We want a round laser-mapping robot vacuum and mop for people in flats and family houses who want hard floors vacuumed and wiped in one pass. It's a mid-priced product sold under our own brand and built under contract, 200,000 a year, so every part and every minute on the line counts, but it mustn't feel cheap. The maker runs moulding, toolmaking, board assembly and final assembly. Around it are the usual suppliers for machining, casting, sheet metal, powder metal, wire, extrusions, rubber, textiles, motors and batteries.

It has to get under sofas: body no more than 360 mm across and 105 mm high, under 3 kg dry. I want at least 250 ml of water and 250 ml of dust, both emptied by hand without tools. Hair must be easy to get off whatever does the sweeping. Boost suction is 6,000 Pa. The quiet programme averages 17 W and has to last 2.6 hours on a 14.4 V battery. It should map rooms up to 12 m long, clean along skirting boards, cross 15 mm door sills, stop at stairs and not water the carpets. It will bump into furniture every day.

The charging dock already exists, so fit it: 19 V on two sprung contacts, 68 mm apart, which meet the robot's underside about 10 mm above the floor and 53 mm behind its front edge. It also sends a 38 kHz infrared beacon. One safety point: if the software hangs, the owner must still be able to switch everything off from the robot itself.

## Design

I start with the loads. Dry I allow 2.7 kg, and a full tank makes it 3.0 kg, or 29.4 N, nearly all of it on two driven wheels. The hardest moment is a wheel against a 15 mm sill. With a 33 mm wheel radius the weight acts √(33² − 18²) = 27.7 mm from the edge, so 14.3 N per wheel needs 0.40 N·m. Cruising needs far less.

**Stacking the machine**

The body is 320 mm across with its top face at 75 mm. Sinking the laser below that face would save the turret's height, but the wheel covers and fan stand up to 69 mm and would block its view. So the bought scanner, rated for 15 m, looks through a slit at 79.5 to 86 mm, and the turret ends at 94 mm. Three ribs, about 3.5 mm wide where the laser passes them, carry its roof. The turret doesn't sense being pressed from above; I rely on the ribs there. Their strength when it wedges under a sofa must be calculated before release, or the guard needs a switch.

Everything the owner empties sits in one rear cartridge, with a flat tank below and the dust bin above. Tank and bin side by side would also fit, but would hang the water on one side and leave the cloth without a continuous backing. The flat tank gives about 16,800 mm² × 17.9 mm = 300 ml, some 295 ml after baffles and bosses. The bin's dust room is about 10,200 mm² × 33 mm, so some 330 ml.

The fan stands beside the bin. I would rather have it over the battery, but from duct to motor plug it is 39 mm tall, and only 34 mm lies between the battery well's roof and the deck.

**Keeping the nose down**

Water behind the axle wants to lift the front caster. Two sintered blocks of about 100 g each, 112.5 mm ahead of the axle, move the wet centre of mass forward by 0.2 × 112.5 / 3.0 = 7.5 mm. I estimate that this leaves it only 3 mm ahead of the axle with a full tank and the mop off. That is too thin for a guess: the balance must be measured, and if the caster lifts, the blocks must grow. Moving the 210 g battery instead would take another 107 mm of forward shift, which puts its centre outside the robot.

**Wheels, sills and the floor**

Each wheel hangs on a swinging gear case with nearly 28 mm of drop. The spring pulls with 10.5 N on a 44.3 mm lever, against 56 mm to the axle, so it presses the tyre down with 8.3 N. That is less than the tyre's share of the dry weight, so the arms rest on their upper stops and the ride height stays fixed.

A 3 W brushed motor at 6,200 rpm drives through 12:44, 12:50 and 12:46, or 58.6:1. Two stages would need about 12:92 each; at module 0.7 that last gear is 64 mm across, nearly as big as the 66 mm wheel. At its working speed of 90 rpm the robot does 0.31 m/s. The drive is rated at 0.13 N·m and peaks at 0.40 N·m, exactly what the wet sill asks. In a jam the bridge limits current to 0.7 A, which I estimate at 0.6 N·m. That puts 0.6 / 0.0161 = 37 N on the last mesh, roughly 39 MPa in the acetal pinion's teeth, against some 65 MPa at yield, so the limit stays; heat, fatigue and the damp PA6 wheel are still to be worked out. The steel axle runs in two bronze bushes, and the case's nose reaches into the wheel, so the wheel load sits only 2.3 mm from the middle of the inner bush.

The bumper's edge rises in front: the strip is at 18.3 mm and its screw heads at 16.5 mm, so a sill met squarely reaches the chassis' 30° nose first. Sloping skids on the caster fork then lift its roller. At the sides the strip is only 12.2 mm up, so a sill met at a slant may read as a collision. After such a knock in a doorway the controller backs off, turns the robot square to the opening on its map and tries again, which costs a little time.

**Sweeping and breathing**

The 38 mm roller floats by 5 mm, because a fixed one would either lose the floor or dig into rugs. It turns at 1,200 rpm through 7.5:1. Its rated 0.05 N·m takes 6.3 W from an 8 W motor, before gear losses. The frame under it unhooks, then the free end drops and the roller slides off its square, so hair can be cut away. A side brush on a 31.8:1 gearbox reaches 82 mm and sweeps past the body's edge. Held by a screw, it would need a screwdriver whenever hair winds round its shaft. So a headed steel pin is pressed into the shaft, and a soft lip in the hub snaps over it. The 3.5 mm head stretches the lip's 2.6 mm hole by 35 %. I estimate that the lip then presses with 0.9 MPa on 9.9 mm², which at a friction near 1 makes a pull of some 9 N, easy for fingers. That counts friction alone. The lip must first climb the head's flat underside, and the core's hole leaves only 0.25 mm round the head, where the lip may be pinched. So the real pull will be higher and has to be measured. The felt washer is glued to the brush and comes off with it.

Air goes through a silicone bellows, the bin, a pleated filter and a duct to a 60 mm shrouded impeller. At 30,000 rpm its tip runs at 94 m/s, and 1.2 × 94² is 10.6 kPa. Reaching 6,000 Pa takes 57 % of that, which is plausible for backward-curved blades but has to be measured. The blower hangs in three silicone grommets. The bin's port is a 6° wedge, so its gasket lifts off instead of wiping.

A small pump feeds two 0.5 mm jets, and channels in the mop holder spread the water to four holes over the cloth. An ultrasonic sensor finds carpet and the controller stops the pump. The cloth doesn't lift, so it still drags over a rug.

**Power and the off switch**

Four 18650 cells give 14.4 V × 3.2 Ah = 46 Wh, or 2.7 h at 17 W. Boost is another matter: the fan alone takes 0.01 N·m × 3,142 rad/s = 31 W at its shaft. Two plates in the floor meet the dock's contacts, and two receivers see its beacon. The power key works a push-button controller and a main switch: held for 2 s, it cuts the pack without firmware. I have no separate emergency stop.

Nine infrared sensors look through the bumper's window, four look down for stairs, and a switch behind each arm's motor reports a dropped wheel. The bumper travels 4 mm on two springs 212 mm apart, which also square it, and presses a switch on each side.

**Making and building it**

At 200,000 a year the shells and gears are injection moulded. Structural parts are PC-ABS, since they take knocks; the brush gearbox, blower casing and bin are ABS; the tank, its lid and the bin's lid are clear copolyester. Most gear meshes pair acetal with PA6. Wheel axles and pivot pins are cold-headed steel, and foam parts are die-cut. Moulding asks for draft on the standing walls, 1°, or 0.6° where they are deeper than 20 mm, and for few side slides.

The chassis takes its contact plates from below, then sensors and weights from above, and the caster from below. Most of the rest drops in from above: wheel arms, covers and springs, roller module, brush gearbox, fan, sensor carrier and board. Wheel leads hang with slack for the arm's drop, and the laser and key leads have 150 mm loops, so they plug in while the shell stands beside the board. Six screws from below close the shell, then the bumper goes on. The battery comes out after two screws, and the side brush pulls off by hand. A wheel arm is pinned in, so replacing it means opening the robot; a drop-out module would be quicker to service.

**Against the brief**

- Body: met, 320 mm across and 94 mm high, without the soft brush tips.
- Dry mass: not shown yet. The 2.7 kg is an allowance; the parts are to be summed, then weighed.
- Water and dust: met, about 295 and 330 ml, emptied without tools.
- Hair: met for the roller, which comes out by hand. The side brush needs no tool either, but its pull is to be tested, since the estimated 9 N is only the friction. How firmly it has to hold against a rug's fringe, and how its lip wears, is to be tested too.
- Run time: 2.7 h on paper at 17 W and 14.4 V. That is only 4 % to spare and uses the cells' whole capacity, so it is to be tested. Ageing alone will use that up, so the pack needs 3.5 Ah cells.
- Suction of 6,000 Pa: to be tested.
- One pass: the roller sweeps ahead of the cloth, but a room's first visit takes two; the buyer has yet to be asked. If that won't do, it needs carpet sensors across the cloth's whole width.
- Sills of 15 mm: the bumper clears them when they are met squarely. The underside is only 10 mm up and has to slide over them, so crossing is to be tested, also because a full tank uses all of the peak torque and the tyre lugs must grip the edge: friction alone would have to reach 27.7 / 18 = 1.5. Failing that, it needs more torque or deeper lugs.
- Rooms of 12 m: met by the scanner's 15 m rating.
- Skirting boards, stairs and daily bumps: provided for, to be tested. The stair sensors look only 20 mm ahead of the caster; whether it stops from 0.31 m/s within that, delay included, needs a sum first.
- Carpets: only partly met. The pump stops, but the wet cloth still drags over a rug and dampens it; detection is to be tested. The one sensor sits right of the middle and misses a rug that only the cloth's left end meets, so the controller mops only rooms that it has first vacuumed and mapped with the mop off. While the Hall switch reports the mop holder, it keeps the whole robot clear of the rugs on that map; how closely their edges are mapped is to be tested; if too loosely, the cloth must lift.
- Dock: met, plates 68 mm apart, 53 mm behind the front edge and 9.6 mm up, with a charger for 19 V and 38 kHz receivers.
- Switching off without software: met, through the power key.
- Volume: the processes suit it, but mould cavities and line time aren't planned yet and must be. Cost: not costed, which has to precede tooling. Feel: to be judged on samples.

The rules for carpets and slanting sills belong to the controller's software, so the model below doesn't show them. They need no parts, and no robot is sold without them.

design.py (build123d, millimetres) builds the pieces and their assembly, and ends with product, the parts list, where each made piece names the folder of its shop programs. Its other words: bodies: what moves as one, the first standing still; joins: how the copies of a body hold; joints: a tree, each at 0 in the pose drawn; stops: copies that meet at the end of a range; couples: gears, screws, belts and cables; followers: pushed along until they touch; rolls: how it runs on the floor; springs: their two ends; cables: drawn only; order: each copy with the way it comes from, and how far; show: about six seconds of the product at work; along: threaded on before the wire is fixed; bends: pressed aside as the other moves; limbs: a latch, tab or flap that bends as part of its piece; yearly: how many are made in a year; spec: the ratings, loads, sizes and flows of such a product; drives: what moves each axis. Part 1 of 5:

FILE: design.py
"""Round laser-mapping robot vacuum and mop. It drives toward +y; +x is its right side."""

import functools
import math

from build123d import *


# ---------------------------------------------------------------- mouldings and fasteners
DRAFT, DEEP_DRAFT, DEEP = 1.0, 0.6, 20  # degrees; faces deeper than DEEP take the smaller draft
WALL, THIN_WALL, RIB = 2.5, 1.8, 1.4
ST29 = {"d": 2.9, "head": (5.5, 2.4), "pilot": 2.3, "clear": 3.2, "boss": 6.2}  # thread-forming screws
ST22 = {"d": 2.2, "head": (4.2, 1.8), "pilot": 1.7, "clear": 2.4, "boss": 4.8}
ST19 = {"d": 1.9, "head": (3.6, 1.6), "pilot": 1.5, "boss": 4}
M3 = {"d": 3, "head": (5.6, 2.4), "clear": 3.2}  # ISO 7045
M25 = {"d": 2.5, "head": (5, 2.1), "clear": 2.8}
PIN_TAPER, LAND = 0.02, 2.8  # of core pins and journals, on the diameter; straight length of a seat
GRIP, CRUSH = 0.03, 0.2  # interference in plastic of a knurled shaft or a bush between shoulders, and of crush ribs
SLIP, GLUE_GAP = 0.03, 0.1  # play of a pin that is shut in at both ends, and of a glued or screwed seat
GASKET_T, LID_GASKET_T, SEAL_W = 3.5, 3, 2.5  # foam before it is squeezed by 25 to 33 %
PLAY, BUSH_PLAY = 0.2, 0.04  # running clearance in moulded bores, and in sintered bushes

# ---------------------------------------------------------------- outer shape
RADIUS, HEIGHT = 160, 94
UNDER_Z, SKIRT_Z, SHOULDER_Z, TOP_Z = 10, 14.2, 64.5, 75
SHOULDER_R = RADIUS - 0.55
RIM_R, RIM_FLAT_R, BEVEL = 144.5, 149, (155.2, 72.6)
RIM = [(RIM_R, TOP_Z), (RIM_FLAT_R, TOP_Z), BEVEL, (158.2, 65.3), (SHOULDER_R, SHOULDER_Z), (RADIUS, SKIRT_Z)]  # flat, bevel, band, wall
RIM_INSIDE = [(RADIUS - WALL, SKIRT_Z), (SHOULDER_R - WALL, 63.6), (156.1, SHOULDER_Z)]
BUMPER_GAP = 6
STEP_Y, STEP_UP = (124, 136), 6.1  # in front the bumper's lower edge rises, so that it and its screw heads pass over a 16 mm sill
PLATE_R, PLATE_T = 140, 2.5
RIB_PITCH, RIB_DEPTH = 2, 0.4  # concentric ribs
TURRET_Y, CAP_R, CAP_T, COLLAR_R = 18, 36, 0.5, 42.5
SCAN_Z = (79.5, 86)  # the laser's slit
INLAY_W, INLAY_END_Y, INLAY_SEAM = 95, -126, (0.8, 0.7)  # width and depth of the seam round it
KEY_Y, KEY_SIZE, KEY_X = 96, (54, 23), 19
GRILLE_Y, GRILLE_Z, GRILLE_PITCH, GRILLE_SLOT, GRILLE_COUNT = (-66, -17), 22, 3.9, 2.2, 10
WINDOW_ANGLE, WINDOW_Z, WINDOW_H = 15, 36, 14
GRIP_SIZE, GRIP_Z, GRIP_FLOOR = (56, 18), 45, 152  # finger recess in the rear wall
PAD_W, PAD_R, PAD_DEPTH = 45, (145.7, 154.6), 0.4  # thumb pad in the rim above it
BAY_ANGLE = 45.25  # half the cartridge's opening

# ---------------------------------------------------------------- top shell, inside
DECK_Z = TOP_Z - PLATE_T
DECK_UNDER_Z = DECK_Z - 3
LEDGE_Z, LEDGE_UNDER_Z, LEDGE_R = 71.3, 69.2, 149.3
SEAT_Z, SEAT_R, LASER_HOLE_R = 70, 43, 33  # sunk seat of the turret guard
GUARD_SCREW_R, GUARD_ANGLES, GUARD_RIB_R, GUARD_RIB_W = 39.2, (90, 210, 330), 31.6, 3.2
PLATE_PEGS, PEG_SLOT = [(-100, 40), (100, 40), (0, -110)], (4.6, 3.2)  # radial slots centre the plate, however the two mouldings shrink
KEY_FLOOR_Z, KEY_PIVOT_Z, KEY_GAP, KEY_PLAY = 68.6, 71.4, 0.95, 0.2  # the floor stops the key 0.2 past the click
KEY_BOARD, KEY_BOARD_Z, KEY_BOARD_SCREW_X = (74, 22), 62.4, 31.5
TACT_H, TACT_TRAVEL = 4.3, 0.25
KEY_ROCK = math.degrees(math.atan((KEY_PLAY + TACT_TRAVEL) / KEY_X))
GUIDE_X, KEEPER_Z, LID_RIB_Z, FLOAT_STOP_X = 108, 64.3, 65.2, 56
TOWERS = [(side * x, y) for x, y in ((56, 112), (148, -10), (134, -68)) for side in (1, -1)]
TOWER_Z = 55

# ---------------------------------------------------------------- chassis
FLOOR_T = 3
FLOOR_Z = UNDER_Z + FLOOR_T
FLANGE_Z, FLANGE_TOP_Z, FLANGE_R = 14.5, 16.8, 153.4
FLOOR_R, SLOPE_R = 138, 143
NOSE, NOSE_ANGLE, FLANGE_ANGLE = [(133, UNDER_Z), (148.5, 19)], 55, 51  # a 30 degree slope under the bumper climbs the sill
BAY_X, BAY_Y, BULKHEAD_Z, RAIL_Z = 108.6, -55.8, 56, 25.8
RAIL_END_Y, RAIL_RAMP = -110, (8, 3.5)  # length and rise of the rails' lead-in
WEIGHT_AT, WEIGHT_SIZE, WEIGHT_Z, WEIGHT_HOLE = (38, 112.5), (25, 25, 23), 16, 6.3  # two iron blocks keep the caster down when the tank is full
WEIGHT_TAP, WEIGHT_DRILL, WEIGHT_PADS = 9.5, 12, [(28, 104), (47, 104)]
PACK_Y, PACK_SIZE = 57, (74, 68, 19)  # four 18650 cells
WELL_SIZE, WELL_Z, DOOR_T, DOOR_SCREW_X, DOOR_CUP_Z = (77, 71), 33.2, 2, 46.5, 14.5
CONTACT_AT, CONTACT_SIZE, CONTACT_T, CONTACT_TAB = (34, 107), (18, 16), 0.4, 6
CLIFF_SEATS, CLIFF_SIZE = [(131, 36, FLOOR_Z), (140, 75, 17), (140, 105, 17), (131, 144, FLOOR_Z)], (14, 6, 9)  # radius, angle, height; the front pair looks 20 ahead of the caster
CARPET_AT, CARPET_D = (66, 56), 12
SPEAKER_AT, SPEAKER_D = (-84, 94), 28
BOARD_X, BOARD_Y, BOARD_NOTCH, BOARD_Z, BOARD_T = (-66, 44), (34, 114), (-48, 104), 42, 1.6
BOARD_SCREWS = [(x, y) for x in (-35, 31) for y in (50, 87)]
PLUG_Y, PLUG_SIZE, PACK_SOCKET_H, PACK_EAR_X, PACK_EAR_Z = 27.5, (13, 5.5, 6.5), 7, 12, 40  # the pack plugs in as it is pushed into its well
POLE_PITCH, POLE_SIZE = 5, (0.8, 3.5, 8)
SOCKETS = {  # the middle of each JST socket on the main board
    "fan": (39.5, 42.5), "mop": (39.5, 54.5), "right wheel": (39.5, 67), "carpet": (39.5, 79.5), "brush": (39.5, 88), "right side": (39.5, 99),
    "right cliff": (27, 109.5), "right receiver": (16, 109.5), "dock": (5, 109.5), "left receiver": (-6, 109.5), "obstacles": (-24, 109.5), "left cliff": (-42, 109.5),
    "left side": (-61.5, 93), "speaker": (-61.5, 80), "left wheel": (-61.5, 68), "bin": (-61.5, 55.5), "pump": (-61.5, 47), "roller": (-61.5, 39.2),
    "battery": (-47, 38.5), "laser": (-5, 67), "keys": (12, 67)}
KEY_SOCKET = (12, -7)  # under the key board
RUN_Z, HIGH_RUN_Z, TOP_RUN_Z, BEND = 57, 60, 67.5, 3.6  # heights at which the leads run; their bend radius in diameters

# ---------------------------------------------------------------- bumper and obstacle sensors, inside
BUMPER_TRAVEL, BUMPER_YAW, BUMPER_PEG_Y, BUMPER_PEG_D = 4, 1.2, 146.3, 3
LIP_Z = 71.6
STRIP_R, STRIP_T, STRIP_SCREW_R, STRIP_ANGLES, STRIP_BOSS_Z = 149, 2, 155.8, (9, 65, 115, 171), 21
WINDOW_NOTCH, WINDOW_NOTCH_Z = (39, 53), 28.9  # between these angles the window passes over the side brush's gearbox
STRIP_FRONT_R, STRIP_FRONT_Y = 153, 112  # narrower where it passes the nose
BUMPER_SPRING_X, BUMPER_SPRING_Y, BUMPER_SPRING_Z, BUMPER_SPRING_D, BUMPER_SPRING_WIRE = 106, (99, 111.5), 48, 5, 0.4  # far apart, they also square the bumper
CARRIER_Z, CARRIER_T, CARRIER_R, CARRIER_END = 29, 2, (136.5, 151), 28.5
CARRIER_SCREW_R, CARRIER_ANGLES = 141, (31, 69.75, 110.25, 149)
PSD_PITCH, PSD_FAN, PSD_R, PSD_SIZE, PSD_EAR = 13.5, 190, 146, (15, 6, 9), (-5.8, 3)  # nine sensors look over 190 degrees
DOCK_EYE_ANGLES, DOCK_EYE_R, DOCK_EYE_SIZE = (83.25, 96.75), 147, (7, 5, 9)
SWITCH_T, SWITCH_PITCH, SWITCH_TAGS, SWITCH_HINGE, SWITCH_LEVER = 5.8, 6.5, 5.08, (-5.4, 5.9), 20
SWITCH_FREE, SWITCH_REST, SWITCH_PRESSED = 16, 11.4, 3.5  # degrees of the lever, which trips at 8 and bottoms at 0
BUMP_SWITCH_ANGLE, BUMP_SWITCH_R, BUMP_SWITCH_Z, BUMP_SWITCH_TURN = 56.25, 146, 50, 1.5  # turned, so that a glancing knock trips them too

# ---------------------------------------------------------------- gearing
PINION_TEETH, SHIFT, BACKLASH, GEAR_W, GEAR_PIN_D, PIN_SINK = 12, 0.3, 0.12, 4.5, 2, 2
WHEEL_STAGES = [(0.5, PINION_TEETH, 44), (0.6, PINION_TEETH, 50), (0.7, PINION_TEETH, 46)]  # module, pinion, wheel: 58.6 to 1
ROLLER_STAGES = [(0.6, 20, 50), (0.7, PINION_TEETH, 36)]  # 7.5 to 1
BRUSH_STAGES = [(0.5, PINION_TEETH, 38)] * 3  # 31.8 to 1
CASE_H, LOW_GEAR, HIGH_GEAR = 12.3, 2.3, 7.3  # depth of a gear case, and its two layers

# ---------------------------------------------------------------- wheel modules; (forward, up) from the axle
WHEEL_X, WHEEL_R, WHEEL_W, RIM_OUT_R, TREAD_LUGS = 110, 33, 18, 29.5, 20
CASE_X, PIVOT, WHEEL_MOTOR, ARM_DROP = 120.3, (56, -13), (47, 15), 28
CASE_SCREWS = [(43, -14.3), (24, 21), (-20.4, 0)]
ARM_EYE, ARM_STOP = (35.6, 31.3), 21
PIVOT_D, PIVOT_L, PIVOT_HEAD, PIVOT_HEAD_X = 4, 44.5, (6, 1.3), 139.45
AXLE_D, AXLE_L, AXLE_HEAD, NOSE_L = 4, 23, (7, 2), 10
AXLE_TIP_D, AXLE_STEP = 3.5, 15.1  # with its knurl the tip still passes gear and bushes; the wheel stops on the step
COAMING_X, COAMING_Y, COAMING_Z, COVER_Z, COVER_WALL = (97.3, 139.2), (-38.2, 64.7), 26.5, 69.1, 2.1
COVER_SCREWS = [(102, 68.6), (143.2, 12), (128, -42.2)]
SPRING_X, COVER_EYE_Y, SPRING_D, SPRING_WIRE = 131.1, -28, 7, 0.7
EYE_SECTION, EYE_D, EYE_END = (4.4, 3), 2, 1.6  # the spring's two eyes; they are placed by the faces on which its hooks bear
DROP_SWITCH_X, DROP_SWITCH_Z = 77, 30  # behind the motor, which trips the switch at 25 of the 28 mm of drop
# tapped: depth of the holes in a motor's face; seat: the wall under its screws, which enter 2.5 to 2.9 of the 3 mm allowed
MOTOR_370 = {"d": 24.4, "body": 31, "boss": (6.4, 1.5), "shaft": (2, 7), "screws": 8.5, "thread": 3, "tapped": 3.5, "seat": 2.1}
MOTOR_385 = {"d": 27.7, "body": 37.8, "boss": (10, 2), "shaft": (2.3, 12), "screws": 8, "thread": 2.5, "tapped": 3, "seat": 1.5, "tabs": 5}
MOTOR_500 = {"d": 32, "body": 19.5, "boss": (6.4, 1.2), "shaft": (2, 6.5), "screws": 7.5, "thread": 2.5, "tapped": 3, "seat": 1.5, "tabs": 3.5}

# ---------------------------------------------------------------- caster
CASTER_Y, CASTER_TRAIL, CASTER_R, CASTER_W, CASTER_WELL_R = 122, 7, 10, 14, 19
SKID_Z, CASTER_PIN_L, CASTER_PIN_HEAD = 4.5, 19.3, (3.2, 0.8)
FORK_SKIRT_Z, FORK_Z, FORK_HUB_Z, SOCKET_Z, STEM_D, STEM_HEAD, STEM_TOP_Z = 14.5, 21, 25.6, 36, 4, (7, 1.3), 38.5

# ---------------------------------------------------------------- side brush
BRUSH_AT, BRUSH_REACH, BRUSH_ARM, BRUSH_ANGLE, BRUSH_Z, TUFT_D, TUFT_ROOT = (98, 102), 82, 38, 108, 7, 3, 10
BRUSH_TRAIN_ANGLE, BRUSH_CASE_Z, BRUSH_CASE_H, BRUSH_WALL, BRUSH_GEAR_W, BRUSH_CASE_R = 200, 16.7, 10.5, 1.5, 2.6, 12.2
BRUSH_LID_SCREWS, BRUSH_EARS = [(23, 13.4), (23, -13.4)], [(13, 17), (53, -11.5)]
# output shafts: bore, outside and length of the sintered bush, play of the nylon journal, which swells in damp air, and the driving square with its corner radius
BRUSH_DOG = {"d": 6, "bush": (10, 6), "play": 0.12, "square": 4.4, "corner": 0.8}
ROLLER_DOG = {"d": 10, "bush": (14, 6), "play": 0.2, "square": 7.2, "corner": 1.2}
BRUSH_CORE_AF, BRUSH_SOCKET_Z, BRUSH_SEAT_T, HUB_BOTTOM, SPINDLE_D = 9, 0.5, 1, -2.6, 3.4  # heights from the arms
BRUSH_LIP_Z, BRUSH_LIP_D = -1.4, 2.6  # underside and hole of the hub's soft lip, which snaps over the head of a pin in the shaft

# ---------------------------------------------------------------- roller module
ROLLER_Y, ROLLER_R, CORE_R, CORE_X = -20, 19, 10.6, (-75.3, 76.3)
TUNNEL_R, TUNNEL_X, TUNNEL_WALL, TUNNEL_FOOT = 20.5, 78, 2, -13
FLOAT_ARM, FLOAT_ARM_X, FLOAT_ANGLE, STUB_D = 50, 55, 5.8, 5
CAP_X, CAP_SCREW_Y = 59.3, 7.5
THROAT_X, THROAT_Z = (-44, 20), (33, 46)
FOLD_DEPTH, FOLD_T, CUFF_T, BEAD = 7, 0.5, 0.7, 1.4  # the bellows: 0.5 N a mm of float; its cuffs button into housing and bulkhead
ROLLER_TRAIN_ANGLE = 130
ROLLER_CASE_SCREWS = [(-22, 9.5), (-6.5, 23.5)]
FRAME_T, FRAME_BAR_X, HOOK_X, HOOK_W = 2.2, 25, 62, 10
CHEVRON, BLADE_T, GROOVE_R, GROOVE_LIP_R = 4, 1.6, 9.2, 12.2
SOCKET_L, END_DISC_D, END_SLOT, END_ROOM = 7.3, 25, (25.6, 8), ((-34, -6), 89)  # the roller drops 5 at its free end, then slides off its square through the slot
MOUTH, LIP_SECTION = (146, 31), [(-23, 0), (-15.5, 0), (-11, -2.9), (-11.6, -3.3), (-16, -1.2), (-23, -1.2)]

# ---------------------------------------------------------------- laser unit
LASER_Z, LASER_BASE_R, LASER_HEAD_R, LASER_EAR_R, LASER_EAR_Z, LASER_MOTOR_X, LASER_PULLEY_R, BELT_Z, BELT_D = 53, 34, 30, 48, 61, 50, 5, 64, 1.5

# ---------------------------------------------------------------- fan
FAN_AT, DUCT_Z, VOLUTE_Z, FAN_COVER_Z, FAN_PLATE_Z = (88, -77), 29.3, 42, 54.2, 64
IMPELLER_R, EYE_R, BLADE_W, BLADES, SHROUD_Z, DISC_T, WELD_TONGUE = 30, 12, 6, 9, 44.4, 1.2, 0.3
PORT_Y, PORT_Z, PORT_LAND, PORT_X, PORT_SLANT = (-107, -62.5), (32.3, 40.8), 3, 46.7, 6  # the bin's port is a wedge, which lifts its gasket off as it is drawn out
DUCT_PLAN = [(112, -45.6), (126.5, -76), (126.5, -87), (92, -123)]
DUCT_SCREWS, GROMMET_D, GROMMET_T, WASHER_3 = [(72, -52), (107, -52), (116, -88)], (4.4, 6.4, 8.4), 1.5, (3.2, 7, 0.5)  # the fan hangs in grommets: bore, neck and flanges
VOLUTE_SCREW_POLAR, FAN_MOTOR_SCREW_R = [(38.2, 135), (37.3, 230), (34.8, 355)], 18.6
MUFFLER_ANGLE, MUFFLER_R, MUFFLER_SIZE = -18, 146, (8, 37, 41)

# ---------------------------------------------------------------- cartridge: bin, tank and mop
BIN_X, BIN_Y, BIN_Z, FASCIA_Z = (-107.5, 46), -58, (27.6, 62.4), 18
BIN_SCREWS = [(-85, -78), (-48, -130), (6, -84)]
RIM_Z, LID_R = 60.4, 158  # the seat of the lid's gasket
HINGE_X, HINGE_AT, HINGE_R = (-82, 30), (-53.7, 60), 2.3
LID_CATCHES, CATCH_W, CATCH_T, CATCH_Z, CATCH_TIP_Z, CATCH_BARB, BARB_W = [(BIN_X[0], -102), (BIN_X[1], -139)], 10, 1.2, 48.5, 44, 1.15, 4.4  # loops on the lid, barbs on the bin
TOWER_X, TOWER_Y, LATCH_Y, LATCH_R, LATCH_SHELF_Z, LATCH_LIP_Z = 33, -143, (-153.3, -145.3), 156.1, 37.5, 42
HOOK_SIZE, HOOK_REACH, HOOK_RAMP, LATCH_TRAVEL = (17.8, 6.8), 2.4, 27, 3.2
OVERTRAVEL = 0.4  # the hand pushes the cartridge this much further into its gasket, so that the latch always catches
FILTER_X, FILTER_Y, FILTER_Z = (23.5, 37), (-141.2, -61.8), (31.1, 60.7)
TANK_X, TANK_Y, TANK_R, TANK_Z, TANK_WALL = 108, -57.5, 153.5, 6.2, 1.7  # 300 ml
TANK_RAIL_Y, MOP_SLIDE = (-71, -65), 10  # the mop holder is laid on behind its short rails and pushed home
FILL_AT, FILL_D = (80, -92), 14
VALVE_X, VALVE_Z, OUTLET_AT, PUMP_AT, PUMP_D = -100, 16.5, (89, -50.3), (-122.5, -56), 15.5
LUG_Z, LUG_T, LUG_REACH = 18.6, 1.4, (7.5, 6)  # screw lugs of the coupling and the outlets
CLOTH_T, TAPE_Z, TAPE_T = 3.8, 3, 0.5  # the floor presses the cloth's pile by 0.3 to 0.8
MOP_X, MOP_R, MOP_Y, MOP_EAR_Y = 111.6, 155.6, -56.5, -45
MOP_TAB_X, MOP_TAB_Z, MOP_LIP_Y, MOP_CATCH_Y = (8, 42), 17.5, (-80, -62), -146
TONGUE_X, TONGUE_R, TONGUE_T, MOP_BARB, RELEASE_Y = (16, 34), 156, 1.6, 1, -159.5  # two tongues of the tank carry the holder beside its catch
SKI_X, SKI_TIP, SKI_HEEL_Z = 98.5, (-31, 9.7), 1.2  # skis lead a sill under the cloth
DRIP_Y, DRIP_HOLES, CHANNEL = -70, [(78, 1.6), (36, 2.4)], (2.4, 0.6)  # x and diameter; width and depth of the water's channels
TAPE_SIZE, TAPE_Y, EAR_TAPE_SIZE, EAR_TAPE_AT = (140, 10), (-62.5, -112), (24, 10), (97, -51.5)
MOP_MAGNET_AT, MOP_MAGNET_Z, BIN_MAGNET_AT = (100, -49.5), 4.7, (-70, 42)

ADD, CUT = Mode.ADD, Mode.SUBTRACT
UP = (Align.CENTER, Align.CENTER, Align.MIN)
ACROSS, REARWARD = Plane.YZ, Plane.XZ  # their z points to +x and to -y


# ================================================================ features
def polar(radius, angle, centre=(0, 0)):
    return centre[0] + radius * math.cos(math.radians(angle)), centre[1] + radius * math.sin(math.radians(angle))


def paired(*points):
    return [(side * x, y) for x, y in points for side in (1, -1)]


def draft_of(depth):
    return DEEP_DRAFT if abs(depth) > DEEP else DRAFT


def lean(depth):
    return abs(depth) * math.tan(math.radians(draft_of(depth)))


def rise(z0, z1, mode=ADD, outline=None, at=Plane.XY, taper=1):
    """Extrudes the sketch from z0 to z1 with draft: taper 1 narrows toward z1, -1 widens, 0 keeps it straight."""
    way = (0, 0, math.copysign(1, z1 - z0))
    solids = extrude(outline, amount=abs(z1 - z0), dir=way, mode=Mode.PRIVATE).solids()
    if taper:
        sides = lambda solid: [face for face in solid.faces() if abs(face.normal_at().Z) < 0.5]
        solids = [solid.draft(sides(solid), Plane((0, 0, 0), z_dir=way), taper * draft_of(z1 - z0)) for solid in solids]
    add([at.location * Pos(0, 0, z0) * solid for solid in solids], mode=mode)


def block(xs, ys, z0, z1, mode=ADD, radius=0, at=Plane.XY, taper=-1):
    """A rib, pad or pocket from its root at z0 to z1, where it has the sizes given."""
    with BuildSketch() as outline:
        with Locations((sum(xs) / 2, sum(ys) / 2)):
            size = abs(xs[1] - xs[0]), abs(ys[1] - ys[0])
            RectangleRounded(*size, radius) if radius else Rectangle(*size)
    rise(z1, z0, mode, outline.sketch, at, taper)


def post(points, z0, z1, d, mode=ADD, at=Plane.XY):
    """Round posts or pockets with draft, from their root at z0 to the diameter d at z1."""
    root = Plane((0, 0, z0), z_dir=(0, 0, z1 - z0))
    cone = Solid.make_cone(d / 2 + lean(z1 - z0), d / 2, abs(z1 - z0), root)
    add([at.location * Pos(x, y) * cone for x, y in points], mode=mode)


def rod(points, z0, z1, d, mode=ADD, at=Plane.XY):
    cylinder = Solid.make_cylinder(d / 2, abs(z1 - z0), Plane.XY.offset(min(z0, z1)))
    add([at.location * Pos(x, y) * cylinder for x, y in points], mode=mode)


def bore(points, z0, z1, d, at=Plane.XY, lead=0.3, end_d=None):
    """Holes from z0 to z1, with a lead-in at their mouth z0."""
    depth, r = abs(z1 - z0), d / 2
    section = Face(Wire.make_polygon([(0, 0, 0), (r + lead, 0, 0), (r, 0, lead), ((end_d or d) / 2, 0, depth), (0, 0, depth)]))
    pin = Plane((0, 0, z0), z_dir=(0, 0, z1 - z0)).location * Solid.revolve(section, 360, Axis.Z)
    add([at.location * Pos(x, y) * pin for x, y in points], mode=CUT)


def seat(points, z0, z1, d):
    """Seats of bushes of diameter d: a drafted mouth at z0, and a straight land that grips."""
    bore(points, z0, z1, d - GRIP, lead=0.1)
    bore(points, z0, z1 + math.copysign(LAND, z0 - z1), d + 0.1, end_d=d - GRIP)


def pilot(points, z0, z1, screw, at=Plane.XY):
    """Cored holes for thread-forming screws, from their mouth z0."""
    bore(points, z0, z1, screw["pilot"], at, end_d=screw["pilot"] - PIN_TAPER * abs(z1 - z0))


def boss(points, z0, z1, screw, floor=None):
    """Screw bosses from z0 to z1, cored down to floor."""
    post(points, z0, z1, screw["boss"])
    pilot(points, z1, z0 if floor is None else floor, screw)


def turned(profile, mode=ADD, start=0, end=360):
    """Revolves a profile of (radius, z) about z."""
    section = Face(Wire.make_polygon([(r, 0, z) for r, z in profile]))
    add(Rot(0, 0, start) * Solid.revolve(section, end - start, Axis.Z), mode=mode)


def ring_wall(radius, z0, z1, start, end):
    """A curved wall inside that radius, between two angles, from its root at z0 to z1."""
    slope = lean(z1 - z0)
    with BuildPart() as wall:
        turned([(radius - WALL, z0), (radius, z0), (radius - slope, z1), (radius - WALL + slope, z1)], start=start, end=end)
        for angle, side in ((start, 1), (end, -1)):
            split(bisect_by=Plane((0, 0, z0), z_dir=(*polar(abs(z1 - z0), angle + 90 * side), math.copysign(slope, z0 - z1))))
    add(wall.part)


def span(size, middle=0):
    return middle - size / 2, middle + size / 2


def grown(limits, by):
    return limits[0] - by, limits[1] + by


def wrap(circles, grow=0):
    """The outline drawn taut round circles (x, y, r), listed anticlockwise."""
    normals = [math.degrees(math.atan2(b[1] - a[1], b[0] - a[0]) - math.acos((a[2] - b[2]) / math.dist(a[:2], b[:2]))) for a, b in zip(circles, circles[1:] + circles[:1])]
    with BuildSketch() as outline:
        with BuildLine():
            for k, here in enumerate(circles):
                ahead, first, last = circles[(k + 1) % len(circles)], normals[k - 1], normals[k]
                ThreePointArc(*(polar(here[2] + grow, first + (last - first) % 360 * part, here) for part in (0, 0.5, 1)))
                Line(polar(here[2] + grow, last, here), polar(ahead[2] + grow, last, ahead))
        make_face()
    return outline.sketch


def segment(xs, front, radius, corner):
    """The part of a disc that lies behind y = front and between xs, with round corners."""
    with BuildSketch() as outline:
        Circle(radius)
        with Locations((sum(xs) / 2, front - RADIUS / 2)):
            Rectangle(xs[1] - xs[0], RADIUS, mode=Mode.INTERSECT)
        fillet(outline.vertices(), corner)
    return outline.sketch


def mirrored(piece, plane):
    with BuildPart() as other:
        add(piece.mirror(plane))
    return other.part


# ================================================================ gears
def teeth(module, count, shift):
    """Involute spur teeth of 20 degrees, one of them on +x."""
    pitch, pressure = module * count / 2, math.radians(20)
    base, tip, root = pitch * math.cos(pressure), pitch + module * (1 + shift), pitch - module * (1.25 - shift)
    involute = lambda angle: math.tan(angle) - angle
    thick = module * (math.pi / 2 + 2 * shift * math.tan(pressure) - BACKLASH)
    half = lambda r: math.degrees(thick / 2 / pitch + involute(pressure) - involute(math.acos(min(base / r, 1))))
    radii, step, edges = (root, pitch + shift * module, tip), 360 / count, []
    for k in range(count):
        up, down = ([polar(r, k * step + side * half(r)) for r in radii] for side in (-1, 1))
        edges += [Edge.make_three_point_arc(*up), Edge.make_line(up[-1], down[-1]), Edge.make_three_point_arc(*down[::-1]), Edge.make_line(down[0], polar(root, (k + 1) * step - half(root)))]
    return Face(Wire(edges))


def centres(stage):
    return stage[0] * (stage[1] + stage[2]) / 2


def ratio(stage):
    return -stage[2] / stage[1]


def phases(axes, stages, start=0):
    """The angles at which the gears of a train mesh, from the output back to the motor."""
    angles = [start]
    for wheel, pinion, (_, small, large) in zip(axes, axes[1:], stages[::-1]):
        way = math.degrees(math.atan2(pinion[1] - wheel[1], pinion[0] - wheel[0]))
        angles.append((way + 180 - (180 - (way - angles[-1]) * large) / small) % 360)
    return angles


def between(a, b, from_a, from_b):
    """The point at those distances from a and b, right of the line from a to b."""
    far = math.dist(a, b)
    turn = math.acos((from_a**2 + far**2 - from_b**2) / (2 * from_a * far))
    return polar(from_a, math.degrees(math.atan2(b[1] - a[1], b[0] - a[0]) - turn), a)


# axes of the three gear trains, from the output to the motor, each in its case
SECOND_AXIS = (centres(WHEEL_STAGES[2]), 0)
WHEEL_AXES = [(0, 0), SECOND_AXIS, between(SECOND_AXIS, WHEEL_MOTOR, centres(WHEEL_STAGES[1]), centres(WHEEL_STAGES[0])), WHEEL_MOTOR]
ROLLER_AXES = [polar(far, ROLLER_TRAIN_ANGLE) for far in (0, centres(ROLLER_STAGES[1]), sum(map(centres, ROLLER_STAGES)))]
BRUSH_AXES = [(k * centres(BRUSH_STAGES[0]), 0) for k in range(4)]
WHEEL_CASE = [(0, 0, 19.2), (*PIVOT, 4.8), (*WHEEL_MOTOR, 14.6)]
ROLLER_CASE = [(*ROLLER_AXES[k], r) for k, r in ((0, 15.6), (1, 18), (2, 13.5), (1, 18))]
ROLLER_LID_SCREWS = [polar(ROLLER_CASE[k][2] + 1, angle, ROLLER_CASE[k]) for k, angle in ((0, -10), (2, 100), (1, 222))]
BRUSH_CASE = [(*BRUSH_AXES[k], BRUSH_CASE_R) for k in (0, 3)]
WHEEL_MOTOR_TURN, ROLLER_MOTOR_TURN = 143, ROLLER_TRAIN_ANGLE + 90  # the motors' screws lie across the train


def motor_screws(motor, axis, turn):
    return [polar(motor["screws"], turn + half, axis) for half in (0, 180)]


# ================================================================ places that several pieces share
ORIGIN = [(0, 0)]
BRUSH_FRAME = Location((*BRUSH_AT, BRUSH_CASE_Z), (0, 0, BRUSH_TRAIN_ANGLE))
BRUSH_BOSSES = [tuple((BRUSH_FRAME * Pos(x, y)).position)[:2] for x, y in BRUSH_EARS]
CLIFF_PLACES = [Location((*polar(r, angle), z), (0, 0, angle - 90)) for r, angle, z in CLIFF_SEATS]
PSD_PLACES = [Location(polar(PSD_R - 0.6 * abs(k), 90 + k * PSD_PITCH), (0, 0, k * PSD_FAN / 8)) for k in range(-4, 5)]
DOCK_EYE_PLACES = [Location(polar(DOCK_EYE_R, angle), (0, 0, angle - 90)) for angle in DOCK_EYE_ANGLES]
BUMP_PLACES = [Location(polar(BUMP_SWITCH_R, angle), (0, 0, angle - 90 + turn))
               for angle, turn in ((BUMP_SWITCH_ANGLE, BUMP_SWITCH_TURN), (180 - BUMP_SWITCH_ANGLE, -BUMP_SWITCH_TURN))]
CARRIER_SCREWS = [polar(CARRIER_SCREW_R, angle) for angle in CARRIER_ANGLES]
STRIP_SCREWS = [(*polar(STRIP_SCREW_R, angle), STEP_UP * (abs(angle - 90) < 45)) for angle in STRIP_ANGLES]  # x, y, and how far the edge has risen
GUARD_SCREWS = [polar(GUARD_SCREW_R, angle) for angle in GUARD_ANGLES]
LASER_EARS = [polar(LASER_EAR_R, angle) for angle in (45, 135, 225, 315)]
VOLUTE_SCREWS = [polar(*place) for place in VOLUTE_SCREW_POLAR]
FAN_MOTOR_SCREWS = [polar(FAN_MOTOR_SCREW_R, angle) for angle in (60, 180, 300)]
PIVOT_AT = (PIVOT[0], WHEEL_R + PIVOT[1])  # y, z
FLOAT_Y = ROLLER_Y + FLOAT_ARM
CAP_SCREWS = paired((CAP_X, FLOAT_Y - CAP_SCREW_Y), (CAP_X, FLOAT_Y + CAP_SCREW_Y))
DOOR_SCREWS = paired((DOOR_SCREW_X, PACK_Y))
SWITCH_HOLES = paired((SWITCH_PITCH / 2, 0))
DROPPED_MOTOR = tuple(Vector(*PIVOT_AT) + (Vector(*WHEEL_MOTOR) - Vector(*PIVOT)).rotate(Axis.Z, ARM_DROP))  # y, z
DROP_TOUCH_Y = DROPPED_MOTOR[0] - math.sqrt((MOTOR_370["d"] / 2 - 0.5) ** 2 - (DROPPED_MOTOR[1] - DROP_SWITCH_Z - SWITCH_T + 1.05) ** 2)
DROP_SWITCH_Y = DROP_TOUCH_Y - polar(SWITCH_LEVER, SWITCH_PRESSED, SWITCH_HINGE)[1] - 0.15
SPRING_Z = WHEEL_R + ARM_EYE[1]
FLOAT_STOP = polar(FLOAT_ARM, 180 - FLOAT_ANGLE, (FLOAT_Y, ROLLER_R))  # y, z of the roller at the top of its float
FITTING_SCREWS = [(VALVE_X - LUG_REACH[0], BAY_Y + WALL + 3.3), *paired((OUTLET_AT[0], OUTLET_AT[1] + LUG_REACH[1]))]
PACK_SCREWS = paired((PACK_EAR_X, PLUG_Y))
WEIGHT_SCREWS = paired((WEIGHT_AT[0] + WEIGHT_HOLE, WEIGHT_AT[1] + WEIGHT_HOLE))
MOUNT_Z, SPIGOT_Z = DUCT_Z - GROMMET_T, DUCT_Z + THIN_WALL + GROMMET_T - 0.3  # the washers seat on the spigots and squeeze the grommets
PORT_FACE = Plane((PORT_X, PORT_Y[1], 0), x_dir=(*polar(1, 90 + PORT_SLANT), 0), z_dir=(*polar(1, PORT_SLANT), 0))
DUCT_FACE = PORT_FACE.offset(GASKET_T - 1)
CASTER_ROOF_Z = FORK_HUB_Z + 0.1


# ================================================================ outer shell
def bay_sector(half_angle):
    with BuildSketch() as outline:
        Polygon((0, -100), polar(145, 270 + half_angle), polar(240, 270 + half_angle), polar(240, 270 - half_angle), polar(145, 270 - half_angle), align=None)
    return outline.sketch


def grille_slots():
    with BuildSketch() as slots:
        with Locations([(sum(GRILLE_Y) / 2, GRILLE_Z + k * GRILLE_PITCH) for k in range(GRILLE_COUNT)]):
            RectangleRounded(GRILLE_Y[1] - GRILLE_Y[0], GRILLE_SLOT, 0.6)
    return slots.sketch


def make_top_shell():
    deck_top = [(0, DECK_Z), (137.5, DECK_Z), (138, LEDGE_Z)]
    deck_under = [(136.2, LEDGE_UNDER_Z), (135.2, DECK_UNDER_Z), (0, DECK_UNDER_Z)]
    turret, key = [(0, TURRET_Y)], span(KEY_SIZE[1] + 1, KEY_Y)
    with BuildPart() as shell:
        turned([(RIM_R - 2, LEDGE_Z), (RIM_R - 0.2, LEDGE_Z), *RIM, *RIM_INSIDE, (153.4, 71), (148.7, 72.9), (146.6, 72.9), (146.4, LEDGE_UNDER_Z), (RIM_R - 2, LEDGE_UNDER_Z)], start=170, end=370)
        block(span(400), (-BUMPER_GAP / 2, 100), TOP_Z + 1, SKIRT_Z - 1, CUT)  # the gaps at the bumper's ends
        turned([*deck_top, (RIM_R - 1, LEDGE_Z), (RIM_R - 1, LEDGE_UNDER_Z), *deck_under])
        turned([(RIM_R - 2, LEDGE_Z), (LEDGE_R, LEDGE_Z), (LEDGE_R, LEDGE_UNDER_Z), (RIM_R - 2, LEDGE_UNDER_Z)], end=180)  # the bumper's lip rides here
        with BuildPart(mode=CUT):  # thumb pad
            turned([(140, TOP_Z + 1), *((r, z - PAD_DEPTH) for r, z in [(140, TOP_Z), *RIM[1:3]]), (BEVEL[0], TOP_Z + 1)], start=250, end=290)
            with BuildSketch():
                Circle(PAD_R[1])
                Circle(PAD_R[0], mode=CUT)
                Rectangle(PAD_W, RADIUS, align=(Align.CENTER, Align.MAX), mode=Mode.INTERSECT)
                fillet(vertices(), 2.5)
            rise(70, TOP_Z + 2, Mode.INTERSECT, taper=0)
        rise(SHOULDER_Z, 0, CUT, bay_sector(BAY_ANGLE), taper=-1)
        rise(-RADIUS - 1, RADIUS + 1, CUT, grille_slots(), ACROSS, taper=0)
        with BuildSketch():  # slot of the bumper's peg; a knock ends on the ledge and the chassis, not on the peg
            with Locations((0, BUMPER_PEG_Y - BUMPER_TRAVEL / 2 - 0.3)):
                SlotCenterToCenter(BUMPER_TRAVEL + 0.4, BUMPER_PEG_D + PLAY + 0.1, rotation=90)
        rise(LEDGE_UNDER_Z - 1, LEDGE_Z + 1, CUT, taper=0)
        # seat of the turret guard, and the laser's bosses
        post(turret, DECK_UNDER_Z + 1, SEAT_Z - 2, 2 * (SEAT_R + 2))
        post(turret, DECK_Z + 1, SEAT_Z, 2 * SEAT_R, CUT)
        rod(turret, 60, TOP_Z, 2 * LASER_HOLE_R, CUT)
        with Locations(turret):
            rod(GUARD_SCREWS, 60, TOP_Z, ST22["clear"], CUT)
            boss(LASER_EARS, DECK_UNDER_Z + 0.5, LASER_EAR_Z, ST29)
        # pocket of the key panel
        block(span(KEY_SIZE[0] + 5), grown(key, 5.5), DECK_UNDER_Z + 1, KEY_FLOOR_Z - 1.6, radius=11)
        block(span(KEY_SIZE[0] + 1), key, DECK_Z + 1, KEY_FLOOR_Z, CUT, radius=11.9)
        block(span(2.2), grown(key, 3), DECK_Z + 1, KEY_PIVOT_Z - 1.05, CUT)
        rod([*paired((KEY_X, KEY_Y)), (0, KEY_Y)], 60, TOP_Z, 9.6, CUT)
        boss(paired((KEY_BOARD_SCREW_X, KEY_Y)), DECK_UNDER_Z + 0.5, KEY_BOARD_Z + BOARD_T, ST22)
        # joints to the chassis and the top plate
        post(TOWERS[:2], DECK_UNDER_Z + 0.5, TOWER_Z, ST29["boss"])
        post(TOWERS[2:], LEDGE_Z + 1.75, TOWER_Z, ST29["boss"] - 0.6)
        pilot(TOWERS, TOWER_Z, LEDGE_UNDER_Z, ST29)
        with BuildSketch():
            with Locations([Location((x, y), math.degrees(math.atan2(y, x))) for x, y in PLATE_PEGS]):
                SlotOverall(*PEG_SLOT)
        rise(DECK_Z, 60, CUT, taper=0)
        chamfer(shell.edges(Select.LAST).group_by(Axis.Z)[-1], 0.3)
        # the cartridge's guide wall and catch
        block((-GUIDE_X - 1.9, -GUIDE_X), (-95, BAY_Y - 2), LEDGE_UNDER_Z + 1.8, BIN_Z[0] + 0.5)
        with BuildPart():
            with GridLocations(6, 1, 3, 1):
                block(span(1.6), (-156.6, LATCH_Y[0] - 0.1), 70.5, SHOULDER_Z)
            split(bisect_by=Plane((0, -156.6, 67), z_dir=(0, 1, -0.4)))
        block((BIN_X[1] + 1, BIN_X[1] + 1 + WALL), (-128, BAY_Y - 2), DECK_UNDER_Z + 0.5, 46)
        for y, half, z in ((-63, 100, KEEPER_Z), (-92, 92, LID_RIB_Z), (-118, 62, LID_RIB_Z)):  # the first keeps the cartridge's front down on its rails
            block((-half, BIN_X[1] + 2), span(THIN_WALL, y), DECK_UNDER_Z + 0.5, z)
        for side in (1, -1):  # upper stops of the roller housing
            block(span(10, side * FLOAT_STOP_X), span(2, FLOAT_STOP[0]), DECK_UNDER_Z + 0.5, FLOAT_STOP[1] + TUNNEL_R + TUNNEL_WALL + 0.03)
        for xs, ys in [(span(THIN_WALL, x), (-122, -30)) for x in (-40, 20)] + [(span(THIN_WALL, x), (-30, 108)) for x in (-75, 75)]:  # stiffening ribs
            block(xs, ys, DECK_UNDER_Z + 0.5, 66 if ys[1] > 0 else LID_RIB_Z)
        for y, half in ((76, 108), (121, 56)):
            block(span(2 * half), span(THIN_WALL, y), DECK_UNDER_Z + 0.5, 63)
        for start in (30, 94):  # front wall, behind the bumper
            ring_wall(LEDGE_R - 0.3, LEDGE_UNDER_Z + 0.5, 59, start, start + 56)
    return shell.part


def make_top_plate():
    crests = [PLATE_R - 1 - k * RIB_PITCH for k in range(PLATE_R // RIB_PITCH - 12)]
    ribs = [point for r in crests for point in ((r, PLATE_T), (r - RIB_PITCH / 2, PLATE_T - RIB_DEPTH))]
    with BuildPart() as plate:
        turned([(0, 0), (PLATE_R, 0), (PLATE_R, PLATE_T - 0.6), *ribs, (0, PLATE_T - RIB_DEPTH)])
        for grow, z0, z1, mode in ((INLAY_SEAM[0], PLATE_T - INLAY_SEAM[1], PLATE_T + 1, CUT), (0, 0.5, PLATE_T + 0.1, ADD)):  # the seam, then the smooth inlay
            with BuildSketch():
                with Locations((0, (TURRET_Y + INLAY_W / 2 + INLAY_END_Y) / 2)):
                    SlotOverall(TURRET_Y + INLAY_W / 2 - INLAY_END_Y + 2 * grow, INLAY_W + 2 * grow, rotation=90)
            rise(z0, z1, mode, taper=0)
        rod([(0, TURRET_Y)], -1, 5, 2 * COLLAR_R + 0.6, CUT)
        with BuildSketch():
            with Locations((0, KEY_Y)):
                SlotOverall(KEY_SIZE[0] + 0.8, KEY_SIZE[1] + 0.8)
        rise(-1, 5, CUT, taper=0)
        post(PLATE_PEGS, 0.5, -2.5, 2.9)
    return plate.part


def make_turret_guard():
    roof, band, collar = HEIGHT - CAP_T - SEAT_Z, SCAN_Z[1] - SEAT_Z, SCAN_Z[0] - SEAT_Z
    with BuildPart() as guard:
        for angle in GUARD_ANGLES:  # narrow, deep ribs from roof to seat: the laser looks past them, and they bear a knock at full speed
            block((GUARD_RIB_R, CAP_R + 1.3), span(GUARD_RIB_W), roof - 1, 0, at=Plane(Rot(0, 0, angle)))
        post(GUARD_SCREWS, collar - 1, 0, ST22["boss"] - 0.2)
        turned([(CAP_R - 1, roof), (CAP_R - 1, band + 1), (CAP_R, band), (CAP_R + 0.3, collar), (38.8, collar - 0.5), (COLLAR_R - 0.5, 5.3), (50, 5.3), (50, roof)], CUT)
        turned([(0, roof), (CAP_R - 0.9, roof), (CAP_R - 0.8, roof + CAP_T), (CAP_R - 0.5, roof + CAP_T), (CAP_R - 0.15, roof), (CAP_R, band), (CAP_R - 2, band), (CAP_R - 2.15, roof - 1.8), (0, roof - 1.8)])
        turned([(CAP_R + 0.5, 0), (CAP_R + 0.3, collar), (39, collar), (COLLAR_R - 0.1, 5.6), (COLLAR_R, 0), (COLLAR_R - 1.4, 0), (COLLAR_R - 1.55, 4.6), (38.2, collar - 2), (CAP_R + 2.05, collar - 2), (CAP_R + 1.9, 0)])
        pilot(GUARD_SCREWS, 0, 6, ST22)
    return guard.part


def make_turret_cap():
    with BuildPart() as cap:
        Cylinder(CAP_R - 1, CAP_T, align=UP)
    return cap.part


def make_key_panel():
    """A rocker about the y axis: each end presses one switch."""
    top, foot = TOP_Z - KEY_PIVOT_Z, KEY_FLOOR_Z - KEY_PIVOT_Z + KEY_GAP
    with BuildPart() as panel:
        with BuildSketch():
            SlotOverall(*KEY_SIZE)
        rise(foot, top, taper=1)
        chamfer(panel.faces().sort_by(Axis.Z)[-1].edges(), 0.4)
        with BuildSketch():
            SlotOverall(KEY_SIZE[0] - 3, KEY_SIZE[1] - 3)
        rise(foot, top - 1.6, CUT)
        post(paired((KEY_X, 0)), top - 1, KEY_BOARD_Z + BOARD_T + TACT_H + KEY_PLAY - KEY_PIVOT_Z, 2.4)
        for side in (1, -1):
            rod(ORIGIN, side * (KEY_SIZE[1] / 2 - 1), side * (KEY_SIZE[1] / 2 + 3.2), 2, at=REARWARD)
    return panel.part


def window_cutter():
    """The bumper's sensor slot: round ends, a straight land inside and a flared mouth."""
    angles = WINDOW_ANGLE + 2.5, 177.5 - WINDOW_ANGLE
    edge = [(156, WINDOW_H / 2 - 0.9), (158, WINDOW_H / 2 - 0.9), (161, WINDOW_H / 2 + 1.6)]  # radius, half height
    with BuildPart(mode=Mode.PRIVATE) as end:
        turned([(0, 156), *((half - 0.05, r) for r, half in edge), (0, 161)])
    with BuildPart() as cutter:
        turned([(r, WINDOW_Z + side * half) for side in (-1, 1) for r, half in edge[::-side]], start=angles[0], end=angles[1])
        add([Plane((0, 0, WINDOW_Z), z_dir=(*polar(1, angle), 0)) * end.part for angle in angles])
    return cutter.part


def under_step(z):
    """All that lies below an edge which runs at the height z and steps up in front."""
    with BuildPart() as room:
        with BuildSketch(ACROSS):
            Polygon((-20, z - 20), (180, z - 20), (180, z + STEP_UP), (STEP_Y[1], z + STEP_UP), (STEP_Y[0], z), (-20, z), align=None)
        extrude(amount=180, both=True)
    return room.part


def make_bumper():
    seat_y = BUMPER_SPRING_Y[1]
    with BuildPart() as bumper:
        turned([(RIM_R + 0.1, LIP_Z), *RIM, *RIM_INSIDE, (153.2, LIP_Z)], start=-10, end=190)
        block(span(400), (-100, BUMPER_GAP / 2), TOP_Z + 1, SKIRT_Z - 1, CUT)
        add(window_cutter(), mode=CUT)
        add(under_step(SKIRT_Z), mode=CUT)
        for x, y, up in STRIP_SCREWS:  # their tops slope for the lifters
            with BuildPart(mode=Mode.PRIVATE) as lug:
                post([(x, y)], STRIP_BOSS_Z + up + 1, SKIRT_Z + up, ST22["boss"])
                split(bisect_by=Plane((x, y, STRIP_BOSS_Z + up), z_dir=(0, -0.04, 1)), keep=Keep.BOTTOM)
            add(lug.part)
            pilot([(x, y)], SKIRT_Z + up, STRIP_BOSS_Z + up - 1.3, ST22)
        for side in (1, -1):  # a blade, thin against sink marks, seats each spring on its shoulders
            for high, tip in ((BUMPER_SPRING_D + 1, seat_y), (BUMPER_SPRING_D - 1.4, seat_y - 4)):
                block(span(RIB, side * BUMPER_SPRING_X), span(high, BUMPER_SPRING_Z), -seat_y - 5.9, -tip, at=REARWARD)
        post([(0, BUMPER_PEG_Y)], LIP_Z + 0.5, LEDGE_UNDER_Z, BUMPER_PEG_D)
    return bumper.part

def make_bumper_window():
    low, high = span(WINDOW_H + 2.4, WINDOW_Z)
    wall = lambda z: RIM_INSIDE[0][0] + (RIM_INSIDE[1][0] - RIM_INSIDE[0][0]) * (z - SKIRT_Z) / (RIM_INSIDE[1][1] - SKIRT_Z)
    with BuildPart() as window:
        turned([(wall(low), low), (wall(high), high), (wall(high) - 1.5, high), (wall(high) - 1.5 - lean(high - low), low)], start=5, end=175)
        block(span(400), (-100, polar(RADIUS, WINDOW_ANGLE - 2)[1]), high + 1, low - 1, CUT)
        turned([(150, low - 1), (RADIUS, low - 1), (RADIUS, WINDOW_NOTCH_Z), (150, WINDOW_NOTCH_Z)], CUT, *WINDOW_NOTCH)
    return window.part


def make_bumper_strip():
    top = STRIP_T + STEP_UP
    with BuildPart() as strip:
        turned([(STRIP_R, 0), (RADIUS - 1.2, 0), (RADIUS, STRIP_T - 0.6), (RADIUS, top), (STRIP_R, top)], end=180)
        add(under_step(STRIP_T), mode=Mode.INTERSECT)
        add(under_step(0), mode=CUT)
        block(span(400), (-100, BUMPER_GAP / 2), 5, -5, CUT, taper=0)
        with BuildSketch():
            Circle(STRIP_FRONT_R)
            split(bisect_by=REARWARD.offset(-STRIP_FRONT_Y), keep=Keep.BOTTOM)
        rise(-1, top + 1, CUT, taper=0)
        rod([BRUSH_AT], -1, 5, 23, CUT)
        rod([place[:2] for place in STRIP_SCREWS], -1, top + 1, ST22["clear"], CUT)
    return strip.part


def make_bumper_spring():
    return coil(BUMPER_SPRING_D, BUMPER_SPRING_WIRE, BUMPER_SPRING_Y[1] - BUMPER_SPRING_Y[0])


def switch_seat(z0, z1):
    """Two screw bosses on a cross of ribs, on which a microswitch lies."""
    block(span(SWITCH_PITCH), span(RIB), z0, z1)
    block(span(1.2), (-1.5, 4), z0, z1)
    boss(SWITCH_HOLES, z0, z1, ST19, floor=z1 - 5.5)


def make_sensor_carrier():
    inner, outer = CARRIER_R
    with BuildPart() as carrier:
        turned([(inner, 0), (outer, 0), (outer, CARRIER_T), (inner, CARRIER_T)], start=CARRIER_END, end=180 - CARRIER_END)
        rod(CARRIER_SCREWS, -5, 5, ST29["clear"], CUT)
        with Locations(PSD_PLACES):
            boss([(0, PSD_EAR[0])], 0, CARRIER_T + PSD_EAR[1], ST22, floor=-1)
            post(paired((5, 0)), CARRIER_T - 0.5, CARRIER_T + 1.6, 1.8)
        with Locations(DOCK_EYE_PLACES):
            block(span(DOCK_EYE_SIZE[0] + 2.4), span(DOCK_EYE_SIZE[1] + 2.4), CARRIER_T - 0.5, CARRIER_T + 2.5)
            block(span(DOCK_EYE_SIZE[0] + GLUE_GAP), span(DOCK_EYE_SIZE[1] + GLUE_GAP), 10, CARRIER_T, CUT, taper=0)
        with Locations(BUMP_PLACES):
            switch_seat(CARRIER_T - 0.5, BUMP_SWITCH_Z - CARRIER_Z)
        for x, y in paired((BUMPER_SPRING_X, BUMPER_SPRING_Y[0])):  # posts with a cradle for the bumper's springs
            room, axis = BUMPER_SPRING_D + 0.6, BUMPER_SPRING_Z - CARRIER_Z
            block(span(room + 2.6, x), (y - THIN_WALL, y + 3), CARRIER_T - 0.5, axis + 3)
            block(span(room, x), (y + 0.05, y + 5), axis + 4, axis - room / 2, CUT)
            block(span(room - 2.4, x), (y + 0.4, y + 5), axis, CARRIER_T, CUT)
    return carrier.part


# ================================================================ chassis
FLOOR_PROFILE = [(0, UNDER_Z), (FLOOR_R, UNDER_Z), (SLOPE_R, FLANGE_Z), (157.3, FLANGE_Z), (157.3, FLANGE_TOP_Z), (SLOPE_R - 0.9, FLANGE_TOP_Z), (FLOOR_R - 1, FLOOR_Z), (0, FLOOR_Z)]
NOSE_BAND = [NOSE[0], NOSE[1], (NOSE[1][0], NOSE[1][1] + WALL), (NOSE[1][0] - 0.9, NOSE[1][1] + WALL), (NOSE[0][0], FLOOR_Z - 0.1)]
ROLLER_BAY = [(-96.5, -40.5), (-81.5, -40.5), (-81.5, -47.2), (-69, -47.2), (-69, -48.5), (69, -48.5), (69, -47.2), (84.5, -47.2),
              (84.5, END_ROOM[0][0]), (END_ROOM[1], END_ROOM[0][0]), (END_ROOM[1], END_ROOM[0][1]), (84.5, END_ROOM[0][1]), (84.5, 8.5), (-96.5, 8.5)]


def brush_opening():
    with BuildSketch() as opening:
        with Locations(Location(BRUSH_AT, (0, 0, BRUSH_TRAIN_ANGLE)) * Pos(BRUSH_AXES[1][0] / 2, 0)):
            SlotCenterToCenter(BRUSH_AXES[1][0], 2 * BRUSH_CASE_R + 1)
    return opening.sketch
